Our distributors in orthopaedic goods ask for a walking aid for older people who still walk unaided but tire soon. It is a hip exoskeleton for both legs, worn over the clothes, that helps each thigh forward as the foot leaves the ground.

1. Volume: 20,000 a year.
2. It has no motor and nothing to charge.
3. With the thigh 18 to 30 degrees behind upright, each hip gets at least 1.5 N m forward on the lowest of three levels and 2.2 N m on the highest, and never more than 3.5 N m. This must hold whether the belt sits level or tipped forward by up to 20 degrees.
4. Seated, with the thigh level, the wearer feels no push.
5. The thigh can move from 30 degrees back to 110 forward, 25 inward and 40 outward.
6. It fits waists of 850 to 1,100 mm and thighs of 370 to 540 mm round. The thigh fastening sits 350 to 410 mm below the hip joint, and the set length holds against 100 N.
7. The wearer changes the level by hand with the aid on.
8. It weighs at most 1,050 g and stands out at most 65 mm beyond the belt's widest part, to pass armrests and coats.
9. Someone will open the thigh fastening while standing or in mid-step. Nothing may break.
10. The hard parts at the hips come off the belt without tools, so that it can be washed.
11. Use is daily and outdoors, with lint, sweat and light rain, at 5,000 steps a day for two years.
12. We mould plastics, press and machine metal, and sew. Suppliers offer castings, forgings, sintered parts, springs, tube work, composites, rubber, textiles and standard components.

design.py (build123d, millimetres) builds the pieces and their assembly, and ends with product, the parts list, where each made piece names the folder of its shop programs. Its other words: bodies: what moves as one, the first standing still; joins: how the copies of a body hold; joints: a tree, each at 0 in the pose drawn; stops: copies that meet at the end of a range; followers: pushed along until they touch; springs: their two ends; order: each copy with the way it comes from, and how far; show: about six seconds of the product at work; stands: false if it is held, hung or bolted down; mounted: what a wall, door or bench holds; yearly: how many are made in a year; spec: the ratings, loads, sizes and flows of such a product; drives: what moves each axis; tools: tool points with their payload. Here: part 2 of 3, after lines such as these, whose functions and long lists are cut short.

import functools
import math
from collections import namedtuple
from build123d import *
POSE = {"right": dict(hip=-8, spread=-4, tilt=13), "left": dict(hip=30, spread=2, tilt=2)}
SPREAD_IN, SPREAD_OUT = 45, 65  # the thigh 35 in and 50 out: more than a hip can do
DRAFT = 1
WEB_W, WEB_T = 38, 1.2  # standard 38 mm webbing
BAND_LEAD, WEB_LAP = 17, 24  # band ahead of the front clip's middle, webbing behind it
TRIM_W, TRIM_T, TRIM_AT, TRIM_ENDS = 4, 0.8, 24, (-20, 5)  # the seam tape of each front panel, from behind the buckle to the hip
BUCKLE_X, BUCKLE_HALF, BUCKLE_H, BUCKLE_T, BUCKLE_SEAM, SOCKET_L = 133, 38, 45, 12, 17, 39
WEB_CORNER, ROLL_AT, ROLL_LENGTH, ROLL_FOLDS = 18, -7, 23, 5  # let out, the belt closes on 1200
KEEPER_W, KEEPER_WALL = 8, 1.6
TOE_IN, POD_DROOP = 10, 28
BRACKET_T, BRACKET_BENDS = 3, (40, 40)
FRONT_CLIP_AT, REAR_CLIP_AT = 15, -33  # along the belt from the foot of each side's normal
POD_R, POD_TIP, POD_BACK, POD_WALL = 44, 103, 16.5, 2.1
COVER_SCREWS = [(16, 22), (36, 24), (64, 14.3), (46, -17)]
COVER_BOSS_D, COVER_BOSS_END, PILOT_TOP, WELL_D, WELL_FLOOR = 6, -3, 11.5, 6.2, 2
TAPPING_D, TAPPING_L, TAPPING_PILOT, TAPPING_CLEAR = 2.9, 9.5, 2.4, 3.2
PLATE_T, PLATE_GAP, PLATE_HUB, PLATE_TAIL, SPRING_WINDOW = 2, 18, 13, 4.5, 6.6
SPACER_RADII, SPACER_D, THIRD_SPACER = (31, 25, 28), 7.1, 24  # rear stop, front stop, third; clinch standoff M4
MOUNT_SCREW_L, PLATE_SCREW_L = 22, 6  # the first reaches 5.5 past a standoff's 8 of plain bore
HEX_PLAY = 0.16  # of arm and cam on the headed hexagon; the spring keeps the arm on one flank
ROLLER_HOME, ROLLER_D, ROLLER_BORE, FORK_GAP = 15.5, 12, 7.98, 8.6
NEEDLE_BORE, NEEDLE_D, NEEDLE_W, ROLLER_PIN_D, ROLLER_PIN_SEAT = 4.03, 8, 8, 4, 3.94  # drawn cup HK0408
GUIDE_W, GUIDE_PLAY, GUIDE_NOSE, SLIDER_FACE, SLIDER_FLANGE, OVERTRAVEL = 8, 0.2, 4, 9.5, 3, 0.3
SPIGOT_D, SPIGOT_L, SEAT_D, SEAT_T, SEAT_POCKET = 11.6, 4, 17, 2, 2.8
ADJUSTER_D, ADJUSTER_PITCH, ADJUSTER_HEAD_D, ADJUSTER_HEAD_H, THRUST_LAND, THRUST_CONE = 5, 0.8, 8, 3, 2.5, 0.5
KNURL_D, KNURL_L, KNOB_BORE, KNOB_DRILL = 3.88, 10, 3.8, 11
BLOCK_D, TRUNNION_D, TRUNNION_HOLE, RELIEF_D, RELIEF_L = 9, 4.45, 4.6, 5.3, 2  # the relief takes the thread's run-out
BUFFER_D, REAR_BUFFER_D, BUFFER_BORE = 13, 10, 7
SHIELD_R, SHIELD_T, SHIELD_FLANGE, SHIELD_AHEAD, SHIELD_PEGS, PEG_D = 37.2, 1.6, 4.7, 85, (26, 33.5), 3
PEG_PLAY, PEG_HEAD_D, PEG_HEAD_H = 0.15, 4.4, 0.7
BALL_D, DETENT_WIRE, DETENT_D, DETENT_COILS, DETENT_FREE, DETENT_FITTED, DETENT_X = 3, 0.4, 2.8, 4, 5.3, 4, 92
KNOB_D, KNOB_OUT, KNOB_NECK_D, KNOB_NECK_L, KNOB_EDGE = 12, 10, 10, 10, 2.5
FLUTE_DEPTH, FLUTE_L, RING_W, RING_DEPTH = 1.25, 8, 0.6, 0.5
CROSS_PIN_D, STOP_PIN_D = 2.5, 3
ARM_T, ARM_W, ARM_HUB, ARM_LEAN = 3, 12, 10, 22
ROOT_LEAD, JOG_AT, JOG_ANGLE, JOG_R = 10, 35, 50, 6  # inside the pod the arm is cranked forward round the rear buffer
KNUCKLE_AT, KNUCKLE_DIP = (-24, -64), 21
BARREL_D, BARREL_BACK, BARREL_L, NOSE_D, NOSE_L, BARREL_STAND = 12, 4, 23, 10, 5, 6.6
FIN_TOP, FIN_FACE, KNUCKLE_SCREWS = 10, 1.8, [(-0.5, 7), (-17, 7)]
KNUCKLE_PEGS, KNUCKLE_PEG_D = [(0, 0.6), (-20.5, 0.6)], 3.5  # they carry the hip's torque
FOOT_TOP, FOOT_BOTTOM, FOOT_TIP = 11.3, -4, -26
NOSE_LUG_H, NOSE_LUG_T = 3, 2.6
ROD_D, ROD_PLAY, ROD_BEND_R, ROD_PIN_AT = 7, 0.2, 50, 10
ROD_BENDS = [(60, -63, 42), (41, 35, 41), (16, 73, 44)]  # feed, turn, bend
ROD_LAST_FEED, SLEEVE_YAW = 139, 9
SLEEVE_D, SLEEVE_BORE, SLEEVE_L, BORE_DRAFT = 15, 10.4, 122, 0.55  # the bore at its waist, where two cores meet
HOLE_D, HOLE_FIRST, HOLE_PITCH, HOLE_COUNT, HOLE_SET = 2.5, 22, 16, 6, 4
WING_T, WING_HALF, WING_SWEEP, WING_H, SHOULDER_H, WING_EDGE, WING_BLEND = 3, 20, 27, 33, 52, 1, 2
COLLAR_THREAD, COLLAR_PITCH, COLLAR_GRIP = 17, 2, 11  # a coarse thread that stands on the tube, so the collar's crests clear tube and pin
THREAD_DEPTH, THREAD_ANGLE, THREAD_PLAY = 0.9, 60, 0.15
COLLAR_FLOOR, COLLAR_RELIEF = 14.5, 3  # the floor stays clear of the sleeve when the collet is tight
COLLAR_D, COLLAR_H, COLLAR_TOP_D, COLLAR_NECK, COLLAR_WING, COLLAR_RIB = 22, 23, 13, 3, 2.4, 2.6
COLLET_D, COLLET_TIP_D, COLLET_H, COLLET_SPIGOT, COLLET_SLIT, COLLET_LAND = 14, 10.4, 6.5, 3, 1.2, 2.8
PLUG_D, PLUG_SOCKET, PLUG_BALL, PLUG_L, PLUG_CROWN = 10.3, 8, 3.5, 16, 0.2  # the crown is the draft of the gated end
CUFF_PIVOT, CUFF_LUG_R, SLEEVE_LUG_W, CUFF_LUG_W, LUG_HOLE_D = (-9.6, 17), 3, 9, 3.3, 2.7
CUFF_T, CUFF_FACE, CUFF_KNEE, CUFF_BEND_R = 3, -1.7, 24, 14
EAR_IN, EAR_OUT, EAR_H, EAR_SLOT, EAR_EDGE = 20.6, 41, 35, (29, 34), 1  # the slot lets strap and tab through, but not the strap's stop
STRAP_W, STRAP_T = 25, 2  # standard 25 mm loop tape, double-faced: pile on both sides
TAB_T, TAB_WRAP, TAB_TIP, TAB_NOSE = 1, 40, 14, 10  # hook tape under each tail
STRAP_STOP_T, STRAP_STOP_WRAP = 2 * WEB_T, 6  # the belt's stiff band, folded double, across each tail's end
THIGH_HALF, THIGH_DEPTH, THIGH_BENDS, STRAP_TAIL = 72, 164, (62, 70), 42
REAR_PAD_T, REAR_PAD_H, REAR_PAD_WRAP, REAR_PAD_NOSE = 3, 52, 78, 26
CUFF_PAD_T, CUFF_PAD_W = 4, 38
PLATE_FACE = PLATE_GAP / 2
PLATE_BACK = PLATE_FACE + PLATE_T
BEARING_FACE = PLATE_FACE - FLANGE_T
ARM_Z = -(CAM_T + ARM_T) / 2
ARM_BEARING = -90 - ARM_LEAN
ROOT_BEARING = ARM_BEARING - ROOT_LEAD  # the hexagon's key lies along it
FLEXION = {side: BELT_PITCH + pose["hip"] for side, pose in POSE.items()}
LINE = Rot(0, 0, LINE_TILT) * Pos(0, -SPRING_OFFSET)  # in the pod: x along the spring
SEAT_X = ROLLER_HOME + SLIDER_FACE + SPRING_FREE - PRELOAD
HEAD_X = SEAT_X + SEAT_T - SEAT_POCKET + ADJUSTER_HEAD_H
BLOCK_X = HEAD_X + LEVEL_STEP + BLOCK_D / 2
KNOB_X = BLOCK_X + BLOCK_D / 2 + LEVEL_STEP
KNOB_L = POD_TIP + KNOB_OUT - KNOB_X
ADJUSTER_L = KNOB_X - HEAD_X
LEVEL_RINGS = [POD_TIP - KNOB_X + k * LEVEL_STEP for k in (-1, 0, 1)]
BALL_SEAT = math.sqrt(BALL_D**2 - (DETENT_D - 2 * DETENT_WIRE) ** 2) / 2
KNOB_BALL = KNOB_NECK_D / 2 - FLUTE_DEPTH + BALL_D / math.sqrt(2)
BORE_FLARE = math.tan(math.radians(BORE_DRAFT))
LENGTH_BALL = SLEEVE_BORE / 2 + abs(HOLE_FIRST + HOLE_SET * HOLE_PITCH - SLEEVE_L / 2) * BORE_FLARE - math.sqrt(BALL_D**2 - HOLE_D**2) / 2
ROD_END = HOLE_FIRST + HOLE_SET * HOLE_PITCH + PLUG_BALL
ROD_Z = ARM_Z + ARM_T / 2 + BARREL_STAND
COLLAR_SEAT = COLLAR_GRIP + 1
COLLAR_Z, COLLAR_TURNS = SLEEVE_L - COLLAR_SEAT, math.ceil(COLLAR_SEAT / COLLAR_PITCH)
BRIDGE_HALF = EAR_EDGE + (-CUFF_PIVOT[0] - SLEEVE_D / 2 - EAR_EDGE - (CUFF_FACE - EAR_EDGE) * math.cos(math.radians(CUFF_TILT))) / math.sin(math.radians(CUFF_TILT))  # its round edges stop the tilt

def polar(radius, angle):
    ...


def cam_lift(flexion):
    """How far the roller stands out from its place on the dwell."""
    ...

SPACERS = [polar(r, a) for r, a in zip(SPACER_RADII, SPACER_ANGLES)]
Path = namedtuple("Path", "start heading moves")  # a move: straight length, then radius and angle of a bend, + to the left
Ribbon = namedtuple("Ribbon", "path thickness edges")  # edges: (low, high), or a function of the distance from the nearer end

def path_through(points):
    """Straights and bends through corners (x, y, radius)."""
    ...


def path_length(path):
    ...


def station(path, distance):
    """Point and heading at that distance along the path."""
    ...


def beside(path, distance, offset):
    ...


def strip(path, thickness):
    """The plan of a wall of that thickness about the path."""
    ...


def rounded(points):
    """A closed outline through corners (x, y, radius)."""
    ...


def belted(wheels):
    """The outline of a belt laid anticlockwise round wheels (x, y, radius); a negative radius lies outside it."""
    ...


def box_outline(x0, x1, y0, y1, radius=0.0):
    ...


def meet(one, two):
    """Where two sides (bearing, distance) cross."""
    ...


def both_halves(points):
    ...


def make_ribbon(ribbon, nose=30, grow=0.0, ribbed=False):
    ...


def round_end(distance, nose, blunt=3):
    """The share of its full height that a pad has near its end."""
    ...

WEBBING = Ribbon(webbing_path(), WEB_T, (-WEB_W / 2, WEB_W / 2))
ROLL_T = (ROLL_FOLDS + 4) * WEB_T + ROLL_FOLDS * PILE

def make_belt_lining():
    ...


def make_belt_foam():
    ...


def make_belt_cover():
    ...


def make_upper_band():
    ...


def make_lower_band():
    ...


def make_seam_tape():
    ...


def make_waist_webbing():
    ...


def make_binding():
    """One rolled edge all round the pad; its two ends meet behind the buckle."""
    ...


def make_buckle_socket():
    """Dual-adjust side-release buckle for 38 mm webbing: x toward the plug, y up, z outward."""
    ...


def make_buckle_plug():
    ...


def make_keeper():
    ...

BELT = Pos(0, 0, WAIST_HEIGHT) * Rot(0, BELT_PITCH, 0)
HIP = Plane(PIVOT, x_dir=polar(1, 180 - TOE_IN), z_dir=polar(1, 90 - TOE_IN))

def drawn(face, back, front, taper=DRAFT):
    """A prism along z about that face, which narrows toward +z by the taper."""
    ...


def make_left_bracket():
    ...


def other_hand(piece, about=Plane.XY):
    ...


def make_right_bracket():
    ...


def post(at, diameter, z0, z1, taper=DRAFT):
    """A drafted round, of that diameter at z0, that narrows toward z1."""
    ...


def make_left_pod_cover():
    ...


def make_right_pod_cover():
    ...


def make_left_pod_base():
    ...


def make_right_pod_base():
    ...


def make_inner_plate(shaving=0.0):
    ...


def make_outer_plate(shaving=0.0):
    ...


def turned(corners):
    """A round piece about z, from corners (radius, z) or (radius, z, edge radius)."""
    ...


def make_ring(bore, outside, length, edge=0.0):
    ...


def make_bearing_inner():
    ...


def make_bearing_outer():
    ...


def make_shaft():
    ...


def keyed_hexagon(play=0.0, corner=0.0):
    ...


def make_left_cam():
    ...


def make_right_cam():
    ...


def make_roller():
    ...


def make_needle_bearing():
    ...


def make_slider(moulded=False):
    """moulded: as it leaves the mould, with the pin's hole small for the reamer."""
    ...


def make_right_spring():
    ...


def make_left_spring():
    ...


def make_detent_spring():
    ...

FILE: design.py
def make_spring_seat():
    pocket = ADJUSTER_HEAD_D / 2 + 0.15
    return turned([(0, -SPIGOT_L), (SPIGOT_D / 2 - 0.4, -SPIGOT_L), (SPIGOT_D / 2, 0.4 - SPIGOT_L), (SPIGOT_D / 2, 0), (SEAT_D / 2, 0), (SEAT_D / 2, SEAT_T),
                   (pocket, SEAT_T), (pocket, SEAT_T - SEAT_POCKET), (0, SEAT_T - SEAT_POCKET)])


def adjuster_profile(shank):
    """The head bears on the seat with a small land only. The knurled end passes through the block's thread, and the knob is pressed on it up to the shoulder."""
    head, end = ADJUSTER_HEAD_D / 2, ADJUSTER_L + KNURL_L
    return [(0, -ADJUSTER_HEAD_H), (THRUST_LAND / 2, -ADJUSTER_HEAD_H), (head - 0.3, THRUST_CONE - ADJUSTER_HEAD_H), (head, THRUST_CONE + 0.3 - ADJUSTER_HEAD_H), (head, -0.2), (head - 0.2, 0), (shank / 2, 0),
            (shank / 2, ADJUSTER_L), (KNURL_D / 2, ADJUSTER_L), (KNURL_D / 2, end - 0.8), (KNURL_D / 2 - 0.3, end), (0, end)]


def make_adjuster():
    return turned(adjuster_profile(ADJUSTER_D))


def make_end_block():
    pin = TRUNNION_D / 2
    half = [(0, PLATE_BACK), (pin - 0.3, PLATE_BACK), (pin, PLATE_BACK - 0.5), (pin, PLATE_FACE), (BLOCK_D / 2, PLATE_FACE, 0.6)]
    with BuildPart() as block:
        add(turned(half + [(c[0], -c[1], *c[2:]) for c in half[::-1]]))
        with Locations(Plane((-BLOCK_D / 2, 0, 0), z_dir=(-1, 0, 0))):
            CounterBoreHole(ADJUSTER_D / 2, RELIEF_D / 2, RELIEF_L)
    return block.part


def make_knob():
    """A ball clicks into the flute once a turn, wherever the thread starts. The ring at the pod's mouth tells the level; weak and strong are the two stops."""
    neck, grip, bore = KNOB_NECK_D / 2, KNOB_D / 2, KNOB_BORE / 2
    rings = [corner for z in LEVEL_RINGS for corner in ((grip, z), (grip - RING_DEPTH, z), (grip - RING_DEPTH, z + RING_W), (grip, z + RING_W))]
    with BuildPart() as knob:
        add(turned([(neck - 0.5, 0), (neck, 0.5), (neck, KNOB_NECK_L), (grip, KNOB_NECK_L + 1), *rings, (grip, KNOB_L, KNOB_EDGE), (0, KNOB_L),
                    (0, KNOB_DRILL + bore * math.tan(math.radians(31))), (bore, KNOB_DRILL), (bore, 0)]))
        with BuildSketch(Plane.YZ.offset(neck)):
            with Locations((0, FLUTE_L / 2 - 1)):
                SlotCenterToCenter(FLUTE_L + 2, 2 * FLUTE_DEPTH, rotation=90)
        extrude(amount=0.02 - FLUTE_DEPTH, taper=45, mode=Mode.SUBTRACT)
    return knob.part


BUFFER_L = PLATE_GAP - 0.4


def make_buffer():
    return make_ring(BUFFER_BORE, BUFFER_D, BUFFER_L)


def make_rear_buffer():
    return make_ring(BUFFER_BORE, REAR_BUFFER_D, BUFFER_L)


@functools.cache
def make_left_shield(moulded=False):
    """Along the arm's root, which lies on +x with its outer face at z = 0. moulded: before its two pegs are heat-staked."""
    low, peg, side = -ARM_T - 1.4, PEG_D - PEG_PLAY, ARM_W / 2 - 1
    spare = PEG_HEAD_H * (PEG_HEAD_D / peg) ** 2 if moulded else 0
    inside, flange = SHIELD_R - SHIELD_T, SHIELD_R - SHIELD_FLANGE
    with BuildPart() as shield:
        with BuildSketch(Plane.XZ.rotated((0, 0, -SHIELD_AHEAD))):  # an angle section, stiff against a push through the slot
            add(rounded([(inside + 0.1, low, 0), (SHIELD_R - 0.1, low, 0), (SHIELD_R, SHIELD_T, 0), (flange, SHIELD_T, 0), (flange + 0.03, 0, 0), (inside, 0, 0.6)]))
        revolve(axis=Axis.Z, revolution_arc=SHIELD_AHEAD)
        with BuildSketch(Plane.XY.offset(low)):
            with Locations((SHIELD_R - 1, 0)):
                Rectangle(12, ARM_W + 0.4)
        extrude(amount=-low, taper=DRAFT, mode=Mode.SUBTRACT)
        with BuildSketch():
            add(rounded([(SHIELD_PEGS[0] - PEG_D, -side, 1), (flange - 1.5, -side, 1.5), (flange, -2 * side, 0), (SHIELD_R - 0.6, -side, 0), (SHIELD_R - 0.6, side, 1), (SHIELD_PEGS[0] - PEG_D, side, 1)]))
        extrude(amount=SHIELD_T)
        add([post((x, 0), peg, 0, -ARM_T - spare, 0.5) for x in SHIELD_PEGS])
        if not moulded:
            add([post((x, 0), PEG_HEAD_D, -ARM_T, -ARM_T - PEG_HEAD_H, 10) for x in SHIELD_PEGS])
    return shield.part


def make_right_shield():
    return other_hand(make_left_shield())


# ---------------------------------------------------------------- arm, knuckle and rod

KNUCKLE = Pos(*KNUCKLE_AT, ROD_Z) * Rot(0, 0, KNUCKLE_DIP)


def on_knuckle(x, y):
    point = (KNUCKLE * Pos(x, y)).position
    return point.X, point.Y


def make_output_arm():
    back, front = [(ARM_BEARING + 90 * k, ARM_W / 2) for k in (1, -1)]
    top, bottom = [(KNUCKLE_DIP + 90, Vector(on_knuckle(0, y)).dot(polar(1, KNUCKLE_DIP + 90))) for y in (FOOT_TOP, FOOT_BOTTOM)]
    root_back, root_front = [(ROOT_BEARING + 90 * k, ARM_W / 2) for k in (1, -1)]
    jog_back, jog_front = [(ROOT_BEARING + JOG_ANGLE + 90 * k, ARM_W / 2 - k * JOG_AT * math.sin(math.radians(JOG_ANGLE))) for k in (1, -1)]
    hub = (ROOT_BEARING, 8)
    with BuildPart() as arm:
        with BuildSketch():
            add(rounded([(*meet(root_back, hub), 0), (*meet(hub, root_front), 0), (*meet(root_front, jog_front), JOG_R), (*meet(jog_front, front), JOG_R), (*meet(front, top), 6),
                         (*on_knuckle(FOOT_TIP + 7, FOOT_TOP), 5), (*on_knuckle(FOOT_TIP, 6), 3), (*on_knuckle(FOOT_TIP, FOOT_BOTTOM), 3), (*meet(back, bottom), 5),
                         (*meet(back, jog_back), JOG_R), (*meet(jog_back, root_back), JOG_R)]))
            add(belted([(0, 0, ARM_HUB), (*tuple(polar(12, ROOT_BEARING))[:2], ARM_W / 2 - 0.5)]))
            add(Rot(0, 0, ROOT_BEARING) * keyed_hexagon(HEX_PLAY, 0.2), mode=Mode.SUBTRACT)
        extrude(amount=ARM_T / 2, both=True)
        with Locations([polar(r, ROOT_BEARING) for r in SHIELD_PEGS]):
            Hole(PEG_D / 2)
        with Locations([on_knuckle(*at) for at in KNUCKLE_SCREWS]):
            Hole(TAPPING_CLEAR / 2)
        with Locations([on_knuckle(*at) for at in KNUCKLE_PEGS]):
            Hole(KNUCKLE_PEG_D / 2)
    return arm.part


SPREAD_HALF = (SPREAD_IN + SPREAD_OUT) / 2
STOP_X = 1 - ROD_PIN_AT


def stop_slot():
    """The cross pin swings in it, between the two ends that bear the rod. It keeps the rod in; only a leg that is not worn reaches its ends."""
    inner, outer = (polar(s, SPREAD_HALF - 90) + polar(STOP_PIN_D / 2, SPREAD_HALF) for s in (1.5, BARREL_STAND + 0.2))
    with BuildPart() as slot:
        with BuildSketch(Plane.YZ.offset(STOP_X)):
            half = [(inner.X, inner.Y, 0), (outer.X, outer.Y, 0), (outer.X + 0.1, -BARREL_STAND - 1, 0)]
            add(rounded(half + [(-y, z, 0) for y, z, _ in half[::-1]]))
        extrude(amount=STOP_PIN_D, both=True)
        with BuildSketch(Plane.XZ):
            add(rounded([(STOP_X + k * (STOP_PIN_D / 2 + play), z, 0) for k, play, z in ((-1, 0.1, 1), (-1, 0.2, -9), (1, 0.2, -9), (1, 0.1, 1))]))
        extrude(amount=BARREL_D, both=True, mode=Mode.INTERSECT)
    return slot.part


@functools.cache
def make_left_knuckle():
    """The rod leaves along -x; the arm's foot lies on the flat back, over two pegs."""
    r, back = BARREL_D / 2, -BARREL_STAND
    with BuildPart() as knuckle:
        with BuildSketch(Plane.YZ):
            add(rounded([(-r - 1, back, 0), (FIN_TOP + 1, back, 0), (FIN_TOP + 1, FIN_FACE - 1.5, 0), (r + 0.5, FIN_FACE + 0.6, 2), (2.8, r, 5), (-r + 0.6, r, 5.2), (-r - 1, -2, 0)]))
        extrude(amount=BARREL_L + 1, both=True)
        with BuildSketch(Plane.XZ):
            add(rounded([(-BARREL_L - 1, back, 0), (BARREL_BACK + 1.5, back, 0), (BARREL_BACK - 0.4, r + 0.1, 4.5), (-BARREL_L + 0.2, r + 0.1, 2.5)]))
        extrude(amount=FIN_TOP + 1, both=True, mode=Mode.INTERSECT)
        add(drawn(box_outline(-BARREL_L + 0.1, BARREL_BACK - 0.1, -r + 0.1, FIN_TOP - 0.1, 3.5), 8, 8), mode=Mode.INTERSECT)
        with Locations(Plane((2 - BARREL_L, 0, 0), z_dir=(-1, 0, 0))):
            add(turned([(0, 0), (NOSE_D / 2, 0), (NOSE_D / 2 - 0.15, NOSE_L + 2, 0.8), (0, NOSE_L + 2)]))
        with BuildSketch():  # lug on the nose
            root, top = 1 - BARREL_L, NOSE_D / 2 + NOSE_LUG_H
            add(rounded([(root, ROD_D / 2, 0), (root, top, 0), (root - NOSE_L + 0.5, top - 0.2, 1.5), (root - NOSE_L, ROD_D / 2, 0)]))
        extrude(amount=NOSE_LUG_T / 2, both=True)
        with Locations(Plane((1.2, 0, 0), z_dir=(-1, 0, 0))):
            bore, mouth = (ROD_D + ROD_PLAY) / 2, BARREL_L + NOSE_L + 1.2
            add(turned([(0, 0), (bore, 0), (bore, mouth - 0.4), (bore + 0.4, mouth), (0, mouth)]), mode=Mode.SUBTRACT)
        add(stop_slot(), mode=Mode.SUBTRACT)
        add(knuckle_cores(), mode=Mode.SUBTRACT)
        add([post(at, KNUCKLE_PEG_D - PEG_PLAY, back, back - ARM_T + 0.3) for at in KNUCKLE_PEGS])
    return knuckle.part


def knuckle_cores():
    """Pilot holes, and a pocket on each side of the stop that keeps the walls even."""
    (rear, y), (front, _) = KNUCKLE_SCREWS
    spans = [(front + 2.6, STOP_X - 3), (STOP_X + 3, rear - 2.6)]
    pockets = [Solid.extrude_taper(Pos(0, 0, -BARREL_STAND) * box_outline(*span, y - 1.9, y + 1.2, 0.6), (0, 0, 6), DRAFT) for span in spans]
    return pockets + [post(at, TAPPING_PILOT + 0.05, -BARREL_STAND, TAPPING_L - ARM_T + 0.6 - BARREL_STAND, 0.5) for at in KNUCKLE_SCREWS]


def make_right_knuckle():
    return other_hand(make_left_knuckle())


def rod_line():
    """The rod's centre line in the knuckle's frame."""
    point, heading, toward, edges = Vector(1, 0, 0), Vector(-1, 0, 0), Vector(0, -1, 0), []
    for k, (feed, turn, bend) in enumerate(ROD_BENDS + [(ROD_LAST_FEED, 0, 0)]):
        edges.append(Edge.make_line(point, point := point + heading * (feed + (k == 0))))
        if bend:
            toward = toward.rotate(Axis((0, 0, 0), heading), turn)
            about, centre = Axis((0, 0, 0), heading.cross(toward)), point + toward * ROD_BEND_R
            edges.append(Edge.make_three_point_arc(point, *(centre - toward.rotate(about, a) * ROD_BEND_R for a in (bend / 2, bend))))
            point, heading, toward = edges[-1] @ 1, heading.rotate(about, bend), toward.rotate(about, bend)
    return edges


def sleeve_frame():
    """The sleeve in the knuckle's frame."""
    last = rod_line()[-1]
    up, ahead = -(last % 1), polar(1, 180 - KNUCKLE_DIP)
    front = (ahead - up * ahead.dot(up)).normalized().rotate(Axis((0, 0, 0), up), SLEEVE_YAW)
    return Plane(last @ 1 - up * ROD_END, x_dir=front, z_dir=up).location


SLEEVE = sleeve_frame()
STOP_PIN = Pos(STOP_X, 0, 0) * Rot(180 - (SPREAD_IN - SPREAD_HALF), 0, 0)
PLUG_PIN = SLEEVE * Pos(0, 0, ROD_END + PLUG_SOCKET / 2) * Rot(0, -90, 0)
ROD_PINS = [(STOP_PIN, STOP_PIN_D), (PLUG_PIN, CROSS_PIN_D)]


@functools.cache
def make_left_rod():
    line = rod_line()
    with BuildPart() as rod:
        with BuildSketch(Plane(line[0] @ 0, z_dir=line[0] % 0)):
            Circle(ROD_D / 2)
        sweep(path=Wire(line))
        chamfer([e for f in rod.faces().filter_by(GeomType.PLANE) for e in f.edges()], 0.5)
        for place, diameter in ROD_PINS:
            with Locations(place):
                Cylinder(diameter / 2, ROD_D + 2, mode=Mode.SUBTRACT)
    return rod.part


def make_right_rod():
    return other_hand(make_left_rod())


# ---------------------------------------------------------------- sleeve and cuff


def make_rod_plug():
    """The rod's end stands on z = 0."""
    r, bore, low = PLUG_D / 2, ROD_D / 2 + 0.03, PLUG_SOCKET - PLUG_L
    with BuildPart() as plug:
        add(turned([(0, 0), (bore, 0), (bore, PLUG_SOCKET - 0.4), (bore + 0.4, PLUG_SOCKET), (r, PLUG_SOCKET), (r, low + 0.8 + PLUG_CROWN), (r - 0.8, low + PLUG_CROWN), (0, low)]))
        with Locations(Plane.YZ):
            with Locations((0, PLUG_SOCKET / 2)):
                Hole(CROSS_PIN_D / 2)
        floor = LENGTH_BALL - BALL_SEAT - DETENT_FITTED
        with Locations(Plane((0, 0, -PLUG_BALL), z_dir=(1, 0, 0))):
            add(post((0, 0), BALL_D + 0.25, r, floor, 0.5), mode=Mode.SUBTRACT)
            add(post((0, 0), BALL_D + 1, -r, floor - 1.6), mode=Mode.SUBTRACT)
    return plug.part


HOLES = [HOLE_FIRST + HOLE_PITCH * k for k in range(HOLE_COUNT)]
WING_ROOT = COLLAR_THREAD / 2 + 0.3


def wing_path():
    reach = WING_HALF + 6
    tip = (-(reach - WING_ROOT - 1) * math.tan(math.radians(WING_SWEEP)), reach, 0)
    return path_through(both_halves([tip, (0, WING_ROOT + 1, 4)]))


def front_rim(wall):
    """The edges round the side of a bent wall that faces +x."""
    edges = [edge for face in wall.faces() if face.normal_at().X > 0.5 for edge in face.edges()]
    return [edge for edge in edges if edges.count(edge) == 1]


def guide_slot():
    rise, half = PLUG_BALL + PLUG_SOCKET / 2, CROSS_PIN_D / 2
    outline = box_outline(-half - 0.15, half + 0.15, HOLES[0] + rise - half, HOLES[-1] + rise + half, half)
    return Solid.extrude_taper(Plane.YZ.offset(-SLEEVE_D / 2 - 1) * outline, (SLEEVE_D / 2 - 2, 0, 0), 0.5)


def sleeve_cores():
    return [post((0, 0), SLEEVE_BORE, SLEEVE_L / 2, z, -BORE_DRAFT) for z in (0, SLEEVE_L)]


FLANK = math.tan(math.radians(THREAD_ANGLE / 2))
THREAD_LAND = COLLAR_PITCH / 2 - THREAD_DEPTH * FLANK
COLLAR_ROOT, COLLAR_LAND = COLLAR_THREAD / 2 + THREAD_PLAY, THREAD_LAND + 2 * THREAD_PLAY * (1 - FLANK)


def thread_groove(floor, land, way):
    """One turn of a groove, that wide at the radius of its floor; way: 1 if it opens outward, -1 if inward."""
    depth = THREAD_DEPTH + 0.1
    with BuildPart() as groove:
        with BuildLine():
            Helix(COLLAR_PITCH, COLLAR_PITCH, floor)
        with BuildSketch(Plane.XZ):
            add(rounded(both_halves([(floor, land / 2, 0), (floor + way * depth, land / 2 + depth * FLANK, 0)])))
        sweep(is_frenet=True)
    return groove.part


def make_sleeve():
    r, (lug_x, lug_z) = SLEEVE_D / 2, CUFF_PIVOT
    groove = thread_groove(COLLAR_THREAD / 2 - THREAD_DEPTH, THREAD_LAND, 1)
    with BuildPart() as sleeve:
        with BuildSketch():
            add(strip(wing_path(), WING_T))
        extrude(amount=SHOULDER_H + 5)
        outline = [(-WING_HALF, 0.6, 2), (WING_HALF, 0.6, 2), (WING_HALF, WING_H, 6), (r - 1, SHOULDER_H, 0), (1 - r, SHOULDER_H, 0), (-WING_HALF, WING_H, 6)]
        add(Plane.YZ * drawn(rounded(outline), 12, 4), mode=Mode.INTERSECT)
        fillet(front_rim(sleeve.part), WING_EDGE)
        add(turned([(0, 0), (r, 0, 1.5), (r, SLEEVE_L - COLLAR_GRIP - 0.5), (COLLAR_THREAD / 2, SLEEVE_L - COLLAR_GRIP), (COLLAR_THREAD / 2, SLEEVE_L - 0.8), (COLLAR_THREAD / 2 - 0.8, SLEEVE_L), (0, SLEEVE_L)]))
        fillet([edge for edge in sleeve.edges().filter_by(Axis.Z) if abs(edge.center().X - WING_T / 2) < 0.01 and abs(edge.center().Y) < r], WING_BLEND)
        with BuildPart():  # lug for the cuff's pin
            with BuildSketch(Plane.XZ):
                add(belted([(lug_x, lug_z, CUFF_LUG_R), (2 - r, lug_z, CUFF_LUG_R + 0.3)]))
            extrude(amount=SLEEVE_LUG_W, both=True)
            with BuildSketch():
                add(rounded([(lug_x - 4, 0.1 - SLEEVE_LUG_W / 2, 0), (0, -0.1 - SLEEVE_LUG_W / 2, 0), (0, 0.1 + SLEEVE_LUG_W / 2, 0), (lug_x - 4, SLEEVE_LUG_W / 2 - 0.1, 0)]))
                add(rounded([(lug_x - 5, -1.3, 0), (0, -1.1, 0), (0, 1.1, 0), (lug_x - 5, 1.3, 0)]), mode=Mode.SUBTRACT)
            extrude(amount=SHOULDER_H, mode=Mode.INTERSECT)
        for k in range(-1, COLLAR_TURNS):  # moulded with the tube
            add(Pos(0, 0, COLLAR_Z + (k + 0.5) * COLLAR_PITCH) * groove, mode=Mode.SUBTRACT)
        add(sleeve_cores(), mode=Mode.SUBTRACT)
        with Locations([Plane((r - 1, 0, z), z_dir=(1, 0, 0)) for z in HOLES]):
            Cylinder(HOLE_D / 2, 5, mode=Mode.SUBTRACT)
        add(guide_slot(), mode=Mode.SUBTRACT)
        with Locations(Plane((lug_x, 0, lug_z), z_dir=(0, 1, 0))):
            Cylinder(LUG_HOLE_D / 2, SLEEVE_LUG_W + 2, mode=Mode.SUBTRACT)
    return sleeve.part


def collet_radius(z):
    return (COLLET_D + (COLLET_TIP_D - COLLET_D) * z / COLLET_H) / 2


def make_collet():
    """It stands on the sleeve's end at z = 0 and is drawn squeezed on the rod."""
    bore, spigot = ROD_D / 2 - 0.02, (SLEEVE_BORE + SLEEVE_L * BORE_FLARE) / 2 - 0.08
    with BuildPart() as collet:
        add(turned([(bore + 0.08, -COLLET_SPIGOT), (spigot - 0.2, -COLLET_SPIGOT), (spigot, 0), (collet_radius(0.8), 0), (collet_radius(0.8), 0.8), (collet_radius(COLLET_H), COLLET_H),
                    (bore, COLLET_H), (bore, COLLET_H - COLLET_LAND)]))
        with BuildSketch(Plane.YZ):
            add(rounded([(-COLLET_SLIT / 2, -COLLET_SPIGOT - 1, 0), (COLLET_SLIT / 2, -COLLET_SPIGOT - 1, 0), (COLLET_SLIT / 2 + 0.2, COLLET_H + 1, 0), (-COLLET_SLIT / 2 - 0.2, COLLET_H + 1, 0)]))
        extrude(amount=COLLET_D, mode=Mode.SUBTRACT)
    return collet.part


def make_collar(moulded=False):
    """moulded: as it leaves the mould. A straight core can't form the thread, so that and its relief are cut"""
    r, hole, crest, neck = COLLAR_D / 2, ROD_D / 2 + 0.3, COLLAR_ROOT - THREAD_DEPTH, COLLAR_TOP_D / 2
    cone = [(collet_radius(z), COLLAR_SEAT + z) for z in (COLLET_H + 1.3, 4.3)]
    bore = [(crest - 1, COLLAR_FLOOR), (crest, COLLAR_FLOOR), (crest + 0.13, 1), (COLLAR_ROOT + 0.2, 0)]
    groove = thread_groove(COLLAR_ROOT, COLLAR_LAND, -1)
    with BuildPart() as collar:
        with BuildSketch(Plane.YZ):  # two thumb ribs
            add(rounded([(r - 1.5, 0, 0), (r + COLLAR_WING, 0, 0), (r + COLLAR_WING - 0.2, 4, 3), (r - 1.5, COLLAR_SEAT + 2, 0)]))
            mirror(about=Plane.YZ)
        extrude(amount=COLLAR_RIB, both=True)
        with BuildSketch(Plane.XZ):
            add(rounded([(-COLLAR_RIB / 2, 0, 0), (COLLAR_RIB / 2, 0, 0), (COLLAR_RIB / 2 - 0.3, COLLAR_H, 0), (0.3 - COLLAR_RIB / 2, COLLAR_H, 0)]))
        extrude(amount=COLLAR_D, both=True, mode=Mode.INTERSECT)
        add(turned([(r, 0), (r - 0.35, COLLAR_H - COLLAR_NECK - 3.5, 7), (neck, COLLAR_H - COLLAR_NECK, 0.5), (neck - 0.1, COLLAR_H, 1), (hole, COLLAR_H), (hole, cone[0][1]), *cone, *bore]))
        if not moulded:
            add(Pos(0, 0, COLLAR_FLOOR - COLLAR_RELIEF) * make_ring(ROD_D, 2 * COLLAR_ROOT + 0.1, COLLAR_RELIEF), mode=Mode.SUBTRACT)
            for k in range(-1, COLLAR_TURNS):
                add(Pos(0, 0, k * COLLAR_PITCH) * groove, mode=Mode.SUBTRACT)
    return collar.part


def cuff_side(offset):
    """The line of the cuff's left ear, offset from its middle."""
    return WING_SWEEP, Vector(CUFF_FACE - CUFF_T / 2, CUFF_KNEE).dot(polar(1, WING_SWEEP)) + offset


def cuff_path():
    tip = meet(cuff_side(0), (90, EAR_OUT + 5))
    return path_through(both_halves([(*tip, 0), (CUFF_FACE - CUFF_T / 2, CUFF_KNEE, CUFF_BEND_R)]))


def cuff_openings():
    slots = [box_outline(*sorted(k * y for y in EAR_SLOT), -STRAP_W / 2 - 1, STRAP_W / 2 + 1, 2) for k in (1, -1)]
    window = box_outline(-SLEEVE_LUG_W / 2 - 0.2, SLEEVE_LUG_W / 2 + 0.2, -CUFF_LUG_R - 1, CUFF_LUG_R + 1, 0.5)
    return [Plane.YZ.offset(-5) * drawn(face, 10, 10, -DRAFT) for face in slots + [window]]


def make_cuff_plate(moulded=False):
    """moulded: as it leaves the mould, with no pin hole."""
    ear = [(EAR_IN, BRIDGE_HALF, 1), (EAR_IN + 0.6, EAR_H / 2, 1.5), (EAR_OUT, EAR_H / 2, 9)]
    half = ear + [(y, -z, r) for y, z, r in ear[::-1]]
    with BuildPart() as plate:
        with BuildSketch():
            add(strip(cuff_path(), CUFF_T))
        extrude(amount=EAR_H, both=True)
        add(Plane.YZ.offset(-5) * drawn(rounded(half + [(-y, -z, r) for y, z, r in half]), 12, 6), mode=Mode.INTERSECT)
        fillet(front_rim(plate.part), EAR_EDGE)
        with BuildPart():  # lugs for the pin
            with BuildSketch(Plane.XZ):
                add(belted([(0, 0, CUFF_LUG_R), (CUFF_FACE - 1, 0, CUFF_LUG_R + 0.3)]))
            extrude(amount=EAR_IN, both=True)
            with BuildSketch():
                edge = SLEEVE_LUG_W / 2 + CUFF_LUG_W
                add(rounded([(CUFF_FACE - 1, -edge - 0.3, 0), (4, -edge - 0.15, 0), (4, edge + 0.15, 0), (CUFF_FACE - 1, edge + 0.3, 0)]))
            extrude(amount=EAR_H, both=True, mode=Mode.INTERSECT)
        add(cuff_openings(), mode=Mode.SUBTRACT)
        if not moulded:
            with Locations(Plane.XZ):
                Cylinder(CROSS_PIN_D / 2, 2 * EAR_IN, mode=Mode.SUBTRACT)
    return plate.part

def make_cuff_pad():
    with BuildPart() as pad:
        with BuildSketch():
            RectangleRounded(CUFF_PAD_W, STRAP_W - 1, 6)
        extrude(amount=CUFF_PAD_T)
    return pad.part


def thigh_corners(offset, ear):
    side, back = (90, THIGH_HALF + offset), (180, THIGH_DEPTH + offset)
    return [(*meet(cuff_side(ear), side), THIGH_BENDS[0] + offset), (*meet(side, back), THIGH_BENDS[1] + offset)]


def strap_path():
    """Both ends pass through the cuff's slots and fold back; the hook tab under each tail grips the pile.
    On a thigh under 430 round the tails cross, and the second tab grips the pile on the back of the first tail. It closes on 330 to 600.
    A stop on each tail's end keeps the opened strap on the cuff, as a loop of 770. Where the tails cross, it can cost the second tab up to half its grip."""
    fold, over = 1.5 * STRAP_T, STRAP_T + TAB_T
    bar = Vector(meet(cuff_side(0), (90, EAR_SLOT[1]))) + polar(0.7, WING_SWEEP + 90)
    inner, outer = [(*tuple(bar + polar(k * fold, WING_SWEEP))[:2], 0) for k in (-1, 1)]
    loop = path_through(both_halves([inner] + thigh_corners(0, -fold))).moves
    tail = path_through([outer] + thigh_corners(over, fold) + [(-THIGH_DEPTH - over, 0, 0)])
    (lead, r0, a0), (run, r1, _), _ = tail.moves
    end = Path(tail.start, tail.heading, [(lead, r0, a0), (run, r1, STRAP_TAIL), (4, 0, 0)])
    point, heading = station(end, path_length(end))
    moves = [(4, r1, -STRAP_TAIL), (run, r0, -a0), (lead, fold, -180)] + loop[:-1] + [(loop[-1][0], fold, -180), (lead, r0, -a0), (run, r1, -STRAP_TAIL), (4, 0, 0)]
    return Path(point, heading + 180, moves)


def hook_tab_path():
    radius = THIGH_BENDS[1] + (STRAP_T + TAB_T) / 2
    start = Vector(THIGH_BENDS[1] - THIGH_DEPTH, THIGH_HALF - THIGH_BENDS[1]) + polar(radius, 90 + STRAP_TAIL - TAB_WRAP)
    return Path(start, 180 + STRAP_TAIL - TAB_WRAP, [(0, radius, TAB_WRAP), (TAB_TIP, 0, 0)])


def strap_stop_path():
    """On the outer face of the tail, up to its end."""
    radius = THIGH_BENDS[1] + TAB_T + 1.5 * STRAP_T + STRAP_STOP_T / 2
    start = Vector(THIGH_BENDS[1] - THIGH_DEPTH, THIGH_HALF - THIGH_BENDS[1]) + polar(radius, 90 + STRAP_TAIL - STRAP_STOP_WRAP)
    return Path(start, 180 + STRAP_TAIL - STRAP_STOP_WRAP, [(0, radius, STRAP_STOP_WRAP), (4, 0, 0)])


def hook_tab_edges(distance):
    half = STRAP_W / 2 * (1 + round_end(distance, TAB_NOSE)) / 2
    return -half, half


def rear_pad_path():
    inside = (STRAP_T + REAR_PAD_T) / 2
    radius, back = THIGH_BENDS[1] - inside, 2 * (THIGH_HALF - THIGH_BENDS[1])
    start = Vector(THIGH_BENDS[1] - THIGH_DEPTH, back / 2) + polar(radius, 180 - REAR_PAD_WRAP)
    return Path(start, 270 - REAR_PAD_WRAP, [(0, radius, REAR_PAD_WRAP), (back, radius, REAR_PAD_WRAP), (0, 0, 0)])


def rear_pad_edges(distance):
    half = REAR_PAD_H / 2 * round_end(distance, REAR_PAD_NOSE)
    return -half, half


STRAP = Ribbon(strap_path(), STRAP_T, (-STRAP_W / 2, STRAP_W / 2))
HOOK_TAB = Ribbon(hook_tab_path(), TAB_T, hook_tab_edges)
STRAP_STOP = Ribbon(strap_stop_path(), STRAP_STOP_T, (-WEB_W / 2, WEB_W / 2))
REAR_PAD = Ribbon(rear_pad_path(), REAR_PAD_T, rear_pad_edges)


def make_thigh_strap():
    return make_ribbon(STRAP)


def make_hook_tab():
    return make_ribbon(HOOK_TAB, TAB_NOSE)


def make_strap_stop():
    return make_ribbon(STRAP_STOP)


def make_rear_pad():
    return make_ribbon(REAR_PAD, REAR_PAD_NOSE)


# ---------------------------------------------------------------- standard parts


def make_pin(diameter, length):
    r = diameter / 2
    return turned([(0, 0), (r - 0.2, 0), (r, 0.3), (r, length - 0.3), (r - 0.2, length), (0, length)])


def make_ball():
    with BuildPart() as ball:
        Sphere(BALL_D / 2)
    return ball.part


def make_button_screw(length):
    """ISO 7380 M4."""
    with BuildPart() as screw:
        add(turned([(0, -length), (1.55, -length), (2, 0.5 - length), (2, 0), (3.8, 0), (3.8, 0.35), (2.9, 1.7, 3), (1.55, 2.2), (0, 2.2)]))
        with BuildSketch(Plane.XY.offset(2.2)):
            RegularPolygon(1.25, 6, major_radius=False)
        extrude(amount=-1.3, mode=Mode.SUBTRACT)
    return screw.part


def make_tapping_screw():
    r = TAPPING_D / 2
    with BuildPart() as screw:
        add(turned([(0, -TAPPING_L), (0.3, -TAPPING_L), (r, 2.3 - TAPPING_L), (r, 0), (2.75, 0), (2.75, 2.4, 1), (0, 2.4)]))
        with BuildSketch(Plane.XY.offset(2.4)):
            Rectangle(3, 0.7)
            Rectangle(0.7, 3)
        extrude(amount=-1.3, mode=Mode.SUBTRACT)
    return screw.part


# ---------------------------------------------------------------- places


class Side:
    """The frames of one side, worked out as if it were the left; put() mirrors them for the right."""

    def __init__(self, name):
        self.name, self.flip, self.pose, self.flexion = name, -1 if name == "right" else 1, POSE[name], FLEXION[name]
        self.hip = BELT * HIP.location
        self.pod = self.hip * Rot(0, 0, -POD_DROOP)
        self.leg = self.hip * Rot(0, 0, -self.flexion)
        self.root = self.leg * Rot(0, 0, ROOT_BEARING)
        self.knuckle = self.leg * KNUCKLE
        self.rod = self.knuckle * Rot(-self.pose["spread"], 0, 0)
        self.sleeve = self.rod * SLEEVE
        self.cuff = self.sleeve * Pos(CUFF_PIVOT[0], 0, CUFF_PIVOT[1]) * Rot(0, -self.pose["tilt"], 0)
        self.lift = cam_lift(self.flexion)
        self.line = self.pod * LINE
        self.slider = self.line * Pos(ROLLER_HOME + self.lift, 0, 0)

    def seen(self, vector):
        return Vector(vector.X, self.flip * vector.Y, vector.Z)

    def put(self, place, handed=False):
        """For a piece that is alike about its xz plane; handed: alike about its xy plane, or mirrored about it."""
        plane = Plane(place)
        return Plane(self.seen(plane.origin), x_dir=self.seen(plane.x_dir), z_dir=self.seen(plane.z_dir) * (self.flip if handed else 1)).location

    def at(self, place, *point):
        return list(self.seen((place * Pos(*point)).position))

    def way(self, place, *direction):
        return list(Vector(self.at(place, *direction)) - Vector(self.at(place, 0, 0, 0)))

    def about(self, place, *direction):
        return [self.flip * v for v in self.way(place, *direction)]


RIGHT, LEFT = SIDES = Side("right"), Side("left")
ALONG_X, OVER = Rot(0, 90, 0), Rot(180, 0, 0)
BUCKLE = BELT * Plane((BUCKLE_X, 0, 0), x_dir=(0, 1, 0), z_dir=(1, 0, 0)).location


def keeper_place():
    along = WEB_LAP + FRONT_CLIP_AT - ROLL_AT + ROLL_LENGTH - KEEPER_W / 2 - 3
    point, heading = station(WEBBING.path, along)
    return BELT * Plane(beside(WEBBING.path, along, (ROLL_T - WEB_T) / 2), x_dir=polar(1, heading + 90), z_dir=polar(1, heading)).location


if __name__ == "__main__":
    inner_plate, outer_plate, shaft, arm, slider, rear_buffer = make_inner_plate(), make_outer_plate(), make_shaft(), make_output_arm(), make_slider(), make_rear_buffer()
    seat, adjuster, block, knob, buffer, detent_spring = make_spring_seat(), make_adjuster(), make_end_block(), make_knob(), make_buffer(), make_detent_spring()
    plug, sleeve, collet, collar, cuff, cuff_pad = make_rod_plug(), make_sleeve(), make_collet(), make_collar(), make_cuff_plate(), make_cuff_pad()
    strap, rear_pad, webbing, seam_tape, keeper, ball = make_thigh_strap(), make_rear_pad(), make_waist_webbing(), make_seam_tape(), make_keeper(), make_ball()
    inner_ring, outer_ring, roller, needles, hook_tab, strap_stop = make_bearing_inner(), make_bearing_outer(), make_roller(), make_needle_bearing(), make_hook_tab(), make_strap_stop()
    spacer, tapping, plate_screw, mount_screw = make_ring(4, SPACER_D, PLATE_GAP + PLATE_T), make_tapping_screw(), make_button_screw(PLATE_SCREW_L), make_button_screw(MOUNT_SCREW_L)
    roller_pin, stop_pin, plug_pin, cuff_pin = make_pin(ROLLER_PIN_D, 20), make_pin(STOP_PIN_D, 8), make_pin(CROSS_PIN_D, 12), make_pin(CROSS_PIN_D, 16)
    bearing_places = [OVER * Pos(0, 0, BEARING_FACE), Pos(0, 0, BEARING_FACE)]
    shield_place = Pos(0, 0, ARM_Z + ARM_T / 2)
    assembly = Compound(children=[
        BELT * make_belt_foam(),  # Belt foam-1
        BELT * make_belt_lining(),  # Belt lining-1
        BELT * make_belt_cover(),  # Belt cover-1
        BELT * make_binding(),  # Binding-1
        BELT * make_upper_band(),  # Upper band-1
        BELT * make_lower_band(),  # Lower band-1
        *[s.put(BELT * Pos(0, 0, TRIM_AT), True) * seam_tape for s in SIDES],  # Seam tape
        *[s.put(BELT, True) * webbing for s in SIDES],  # Waist webbing
        *[s.put(keeper_place()) * keeper for s in SIDES],  # Keeper
        BUCKLE * make_buckle_socket(),  # Buckle socket-1
        BUCKLE * make_buckle_plug(),  # Buckle plug-1
        RIGHT.put(RIGHT.hip, True) * make_right_bracket(),  # Right bracket-1
        LEFT.hip * make_left_bracket(),  # Left bracket-1
        RIGHT.put(RIGHT.pod, True) * make_right_pod_base(),  # Right pod base-1
        LEFT.pod * make_left_pod_base(),  # Left pod base-1
        RIGHT.put(RIGHT.pod, True) * make_right_pod_cover(),  # Right pod cover-1
        LEFT.pod * make_left_pod_cover(),  # Left pod cover-1
        *[s.put(s.pod * Pos(*at, COVER_BOSS_END - WELL_FLOOR) * OVER) * tapping for s in SIDES for at in COVER_SCREWS],  # Cover screw
        *[s.put(s.pod * Pos(at.X, at.Y, -POD_BACK - BRACKET_T) * OVER) * mount_screw for s in SIDES for at in SPACERS],  # Mount screw
        *[s.put(s.pod * Pos(0, 0, -PLATE_FACE - PLATE_T / 2), True) * inner_plate for s in SIDES],  # Inner plate
        *[s.put(s.pod * Pos(0, 0, PLATE_FACE + PLATE_T / 2), True) * outer_plate for s in SIDES],  # Outer plate
        *[s.put(s.pod * Pos(at.X, at.Y, -PLATE_BACK)) * spacer for s in SIDES for at in SPACERS],  # Spacer
        *[s.put(s.pod * Pos(at.X, at.Y, PLATE_BACK)) * plate_screw for s in SIDES for at in SPACERS],  # Plate screw
        *[s.put(s.pod * Pos(SPACERS[0].X, SPACERS[0].Y, -BUFFER_L / 2)) * rear_buffer for s in SIDES],  # Rear buffer
        *[s.put(s.pod * Pos(SPACERS[1].X, SPACERS[1].Y, -BUFFER_L / 2)) * buffer for s in SIDES],  # Buffer
        *[s.put(s.pod * place) * outer_ring for s in SIDES for place in bearing_places],  # Bearing outer ring
        *[s.put(s.pod * place) * inner_ring for s in SIDES for place in bearing_places],  # Bearing inner ring
        *[s.put(s.root) * shaft for s in SIDES],  # Shaft
        RIGHT.put(RIGHT.root) * make_right_cam(),  # Right cam-1
        LEFT.root * make_left_cam(),  # Left cam-1
        *[s.put(s.leg * Pos(0, 0, ARM_Z), True) * arm for s in SIDES],  # Output arm
        RIGHT.put(RIGHT.root * shield_place, True) * make_right_shield(),  # Right shield-1
        LEFT.root * shield_place * make_left_shield(),  # Left shield-1
        *[s.put(s.slider) * slider for s in SIDES],  # Slider
        *[s.put(s.slider * Pos(0, 0, -NEEDLE_W / 2)) * roller for s in SIDES],  # Roller
        *[s.put(s.slider * Pos(0, 0, -NEEDLE_W / 2)) * needles for s in SIDES],  # Needle bearing
        *[s.put(s.slider * Pos(0, 0, -10)) * roller_pin for s in SIDES],  # Roller pin
        RIGHT.put(RIGHT.slider * Pos(SLIDER_FACE, 0, 0) * ALONG_X) * make_right_spring(),  # Right spring-1
        LEFT.slider * Pos(SLIDER_FACE, 0, 0) * ALONG_X * make_left_spring(),  # Left spring-1
        *[s.put(s.line * Pos(SEAT_X, 0, 0) * ALONG_X) * seat for s in SIDES],  # Spring seat
        *[s.put(s.line * Pos(HEAD_X, 0, 0) * ALONG_X) * adjuster for s in SIDES],  # Adjuster
        *[s.put(s.line * Pos(BLOCK_X, 0, 0)) * block for s in SIDES],  # End block
        *[s.put(s.line * Pos(KNOB_X, 0, 0) * ALONG_X) * knob for s in SIDES],  # Knob
        *[s.put(s.line * Pos(DETENT_X, 0, -KNOB_BALL)) * ball for s in SIDES],  # Knob ball
        *[s.put(s.line * Pos(DETENT_X, 0, -KNOB_BALL - BALL_SEAT) * OVER) * detent_spring for s in SIDES],  # Detent spring
        RIGHT.put(RIGHT.knuckle, True) * make_right_knuckle(),  # Right knuckle-1
        LEFT.knuckle * make_left_knuckle(),  # Left knuckle-1
        *[s.put(s.knuckle * Pos(*at, -BARREL_STAND - ARM_T) * OVER) * tapping for s in SIDES for at in KNUCKLE_SCREWS],  # Knuckle screw
        RIGHT.put(RIGHT.rod, True) * make_right_rod(),  # Right rod-1
        LEFT.rod * make_left_rod(),  # Left rod-1
        *[s.put(s.rod * STOP_PIN * Pos(0, 0, BARREL_STAND - 0.5 - 8)) * stop_pin for s in SIDES],  # Stop pin
        *[s.put(s.sleeve * Pos(0, 0, ROD_END)) * plug for s in SIDES],  # Rod plug
        *[s.put(s.rod * PLUG_PIN * Pos(0, 0, SLEEVE_D / 2 - 0.2 - 12)) * plug_pin for s in SIDES],  # Plug pin
        *[s.put(s.sleeve * Pos(LENGTH_BALL, 0, HOLES[HOLE_SET])) * ball for s in SIDES],  # Length ball
        *[s.put(s.sleeve * Pos(LENGTH_BALL - BALL_SEAT, 0, HOLES[HOLE_SET]) * Rot(0, -90, 0)) * detent_spring for s in SIDES],  # Detent spring
        *[s.put(s.sleeve) * sleeve for s in SIDES],  # Sleeve
        *[s.put(s.sleeve * Pos(0, 0, SLEEVE_L)) * collet for s in SIDES],  # Collet
        *[s.put(s.sleeve * Pos(0, 0, COLLAR_Z)) * collar for s in SIDES],  # Collar
        *[s.put(s.cuff) * cuff for s in SIDES],  # Cuff plate
        *[s.put(s.cuff * Pos(0, 8, 0) * Rot(90, 0, 0)) * cuff_pin for s in SIDES],  # Cuff pin
        *[s.put(s.cuff * Plane((CUFF_FACE - CUFF_T, 0, 0), x_dir=(0, 1, 0), z_dir=(-1, 0, 0)).location) * cuff_pad for s in SIDES],  # Cuff pad
        *[s.put(s.cuff) * strap for s in SIDES],  # Thigh strap
        *[s.put(s.cuff * turn) * hook_tab for s in SIDES for turn in (Pos(), OVER)],  # Hook tab
        *[s.put(s.cuff * turn) * strap_stop for s in SIDES for turn in (Pos(), OVER)],  # Strap stop
        *[s.put(s.cuff) * rear_pad for s in SIDES],  # Rear pad
    ])


# ---------------------------------------------------------------- product


def made(folder, material, finish, **words):
    return {"folder": folder, "material": material, "finish": finish, **words}


def handed(name, material, finish, **words):
    return {f"{hand} {name}": made(f"{hand.lower()}_{name.replace(' ', '_')}", material, finish, **words) for hand in ("Right", "Left")}


def thread(male, d, pitch, start, end):
    return {"threads": [{"male": male, "d": d, "pitch": pitch, "from": start, "to": end}]}


BLACK, ROSE = "#1c1c1e plastic", "#d9b2a6 paint"
BEARING = "flanged ball bearing F688ZZ C3 8x16x5"  # C3 play, since both rings sit tight
BUCKLE_NAME = "dual-adjust side-release buckle for 38 mm webbing"
PIECES = {
    "Belt foam": made("belt_foam", "foam", "black foam"),
    "Belt lining": made("belt_lining", "fabric", "black fabric"),
    "Belt cover": made("belt_cover", "fabric", "#242426 fabric"),
    "Binding": {"bought": "knitted edge binding 20 mm, by the metre", "material": "fabric", "finish": "#161618 fabric", "grams": 14},
    "Upper band": made("upper_band", "fabric", "#2e2e30 fabric"),
    "Lower band": made("lower_band", "fabric", "#2e2e30 fabric"),
    "Seam tape": made("seam_tape", "fabric", "#161618 fabric"),
    "Waist webbing": made("waist_webbing", "fabric", "#262628 fabric"),
    "Keeper": {"bought": "webbing keeper 38 mm", "material": "acetal (POM)", "finish": BLACK, "grams": 2},
    "Buckle socket": {"bought": BUCKLE_NAME, "material": "acetal (POM)", "finish": BLACK, "grams": 13},
    "Buckle plug": {"bought": BUCKLE_NAME, "material": "acetal (POM)", "finish": BLACK, "grams": 10},
    **handed("bracket", "PA6-GF30", BLACK),
    **handed("pod base", "ABS", ROSE),
    **handed("pod cover", "ABS", ROSE),
    "Cover screw": {"bought": f"TAPPING {TAPPING_D}x{TAPPING_L}"},
    "Mount screw": {"bought": f"ISO7380 M4x{MOUNT_SCREW_L}"},  # both M4 screws come with a locking patch
    "Inner plate": made("inner_plate", "aluminium 5052-H32", "anodised aluminium"),
    "Outer plate": made("outer_plate", "aluminium 5052-H32", "anodised aluminium"),
    "Spacer": {"bought": "STANDOFF M4x20"},
    "Plate screw": {"bought": f"ISO7380 M4x{PLATE_SCREW_L}"},
    "Buffer": made("buffer", "rubber NBR", "black rubber"),
    "Rear buffer": made("rear_buffer", "rubber NBR", "black rubber"),
    "Bearing outer ring": {"bought": BEARING, "material": "bearing steel 100Cr6", "finish": "steel", "grams": 3},
    "Bearing inner ring": {"bought": BEARING, "material": "bearing steel 100Cr6", "finish": "steel", "grams": 1.2},
    "Shaft": made("shaft", "bolt steel 23MnB4", "steel"),
    **handed("cam", "sintered steel", "steel"),
    "Output arm": made("output_arm", "aluminium 7075-T6", "#1a1a1c anodised aluminium"),
    **handed("shield", "acetal (POM)", BLACK, set=True),
    "Slider": made("slider", "acetal (POM)", "white plastic"),
    "Roller": made("roller", "sintered steel", "steel"),
    "Needle bearing": {"bought": "drawn cup needle roller bearing HK0408 4x8x8", "material": "bearing steel 100Cr6", "finish": "steel", "grams": 1.6},
    "Roller pin": {"bought": "hardened and ground dowel pin 4 h6 x 20, 60 HRC", "material": "bearing steel 100Cr6", "finish": "steel", "grams": 2},
    **handed("spring", "spring steel", "blackened steel"),
    "Spring seat": made("spring_seat", "sintered steel", "steel"),
    "Adjuster": made("adjuster", "cold-heading steel C10C", "zinc steel", **thread(True, ADJUSTER_D, ADJUSTER_PITCH, [0, 0, ADJUSTER_L], [0, 0, ADJUSTER_PITCH])),
    "End block": made("end_block", "cold-heading steel C10C", "zinc steel", **thread(False, ADJUSTER_D, ADJUSTER_PITCH, [RELIEF_L - BLOCK_D / 2, 0, 0], [BLOCK_D / 2, 0, 0])),
    "Knob": made("knob", "aluminium 6061-T6", "aluminium"),
    "Knob ball": {"bought": f"BALL {BALL_D}"},
    "Length ball": {"bought": f"BALL {BALL_D}"},
    "Detent spring": made("detent_spring", "stainless steel 304", "stainless steel"),
    **handed("knuckle", "PA6-GF30", BLACK),
    "Knuckle screw": {"bought": f"TAPPING {TAPPING_D}x{TAPPING_L}", "finish": "blackened steel"},
    **handed("rod", "aluminium 6061-T6", "#4a423c anodised aluminium"),
    "Stop pin": {"bought": "spring pin ISO 8752 3x8 A2", "material": "stainless spring steel 301", "finish": "stainless steel", "grams": 0.3},
    "Rod plug": made("rod_plug", "acetal (POM)", BLACK),
    "Plug pin": {"bought": "spring pin ISO 8752 2.5x12 A2", "material": "stainless spring steel 301", "finish": "stainless steel", "grams": 0.3},
    "Sleeve": made("sleeve", "PA6-GF30", BLACK),
    "Collet": made("collet", "PA6", BLACK),
    "Collar": made("collar", "PA6-GF30", BLACK),
    "Cuff plate": made("cuff_plate", "PA6-GF30", BLACK),
    "Cuff pin": {"bought": "grooved pin ISO 8745 2.5x16 A1", "material": "stainless steel 303", "finish": "stainless steel", "grams": 0.6},
    "Cuff pad": made("cuff_pad", "foam", "black foam"),
    "Thigh strap": made("thigh_strap", "fabric", "#8b898d fabric"),
    "Hook tab": made("hook_tab", "fabric", "#8b898d fabric"),
    "Strap stop": made("strap_stop", "fabric", "#2e2e30 fabric"),
    "Rear pad": made("rear_pad", "foam", "black foam"),
}

BODIES, JOINS, JOINTS, STOPS, FOLLOWERS, SPRINGS = {"belt": []}, [], [], [], [], []
# The upper band is stiff webbing, bar-tacked to the pad every 30 from the spine forward. A clip's tongue goes between any two tacks,
# or the front one over the waist webbing, and the elastic lower band gives way: the hip axis can be set from 200 to 335 round from the spine
JOINS += [[a + "-1", b + "-1", "sew"] for a, b in [("Belt lining", "Binding"), ("Belt foam", "Binding"), ("Belt cover", "Binding"), ("Upper band", "Belt cover"), ("Lower band", "Upper band"), ("Lower band", "Belt cover")]]
ORDER = [{"put": ["Belt foam-1"]}, *[{"put": [name + "-1"], "in_place": "wound"} for name in ("Belt lining", "Belt cover", "Binding", "Upper band", "Lower band")]]
ORDER += [{"put": ["Buckle socket-1", "Buckle plug-1"], "from": LEFT.way(BELT, 1, 0, 0), "travel": 40}]
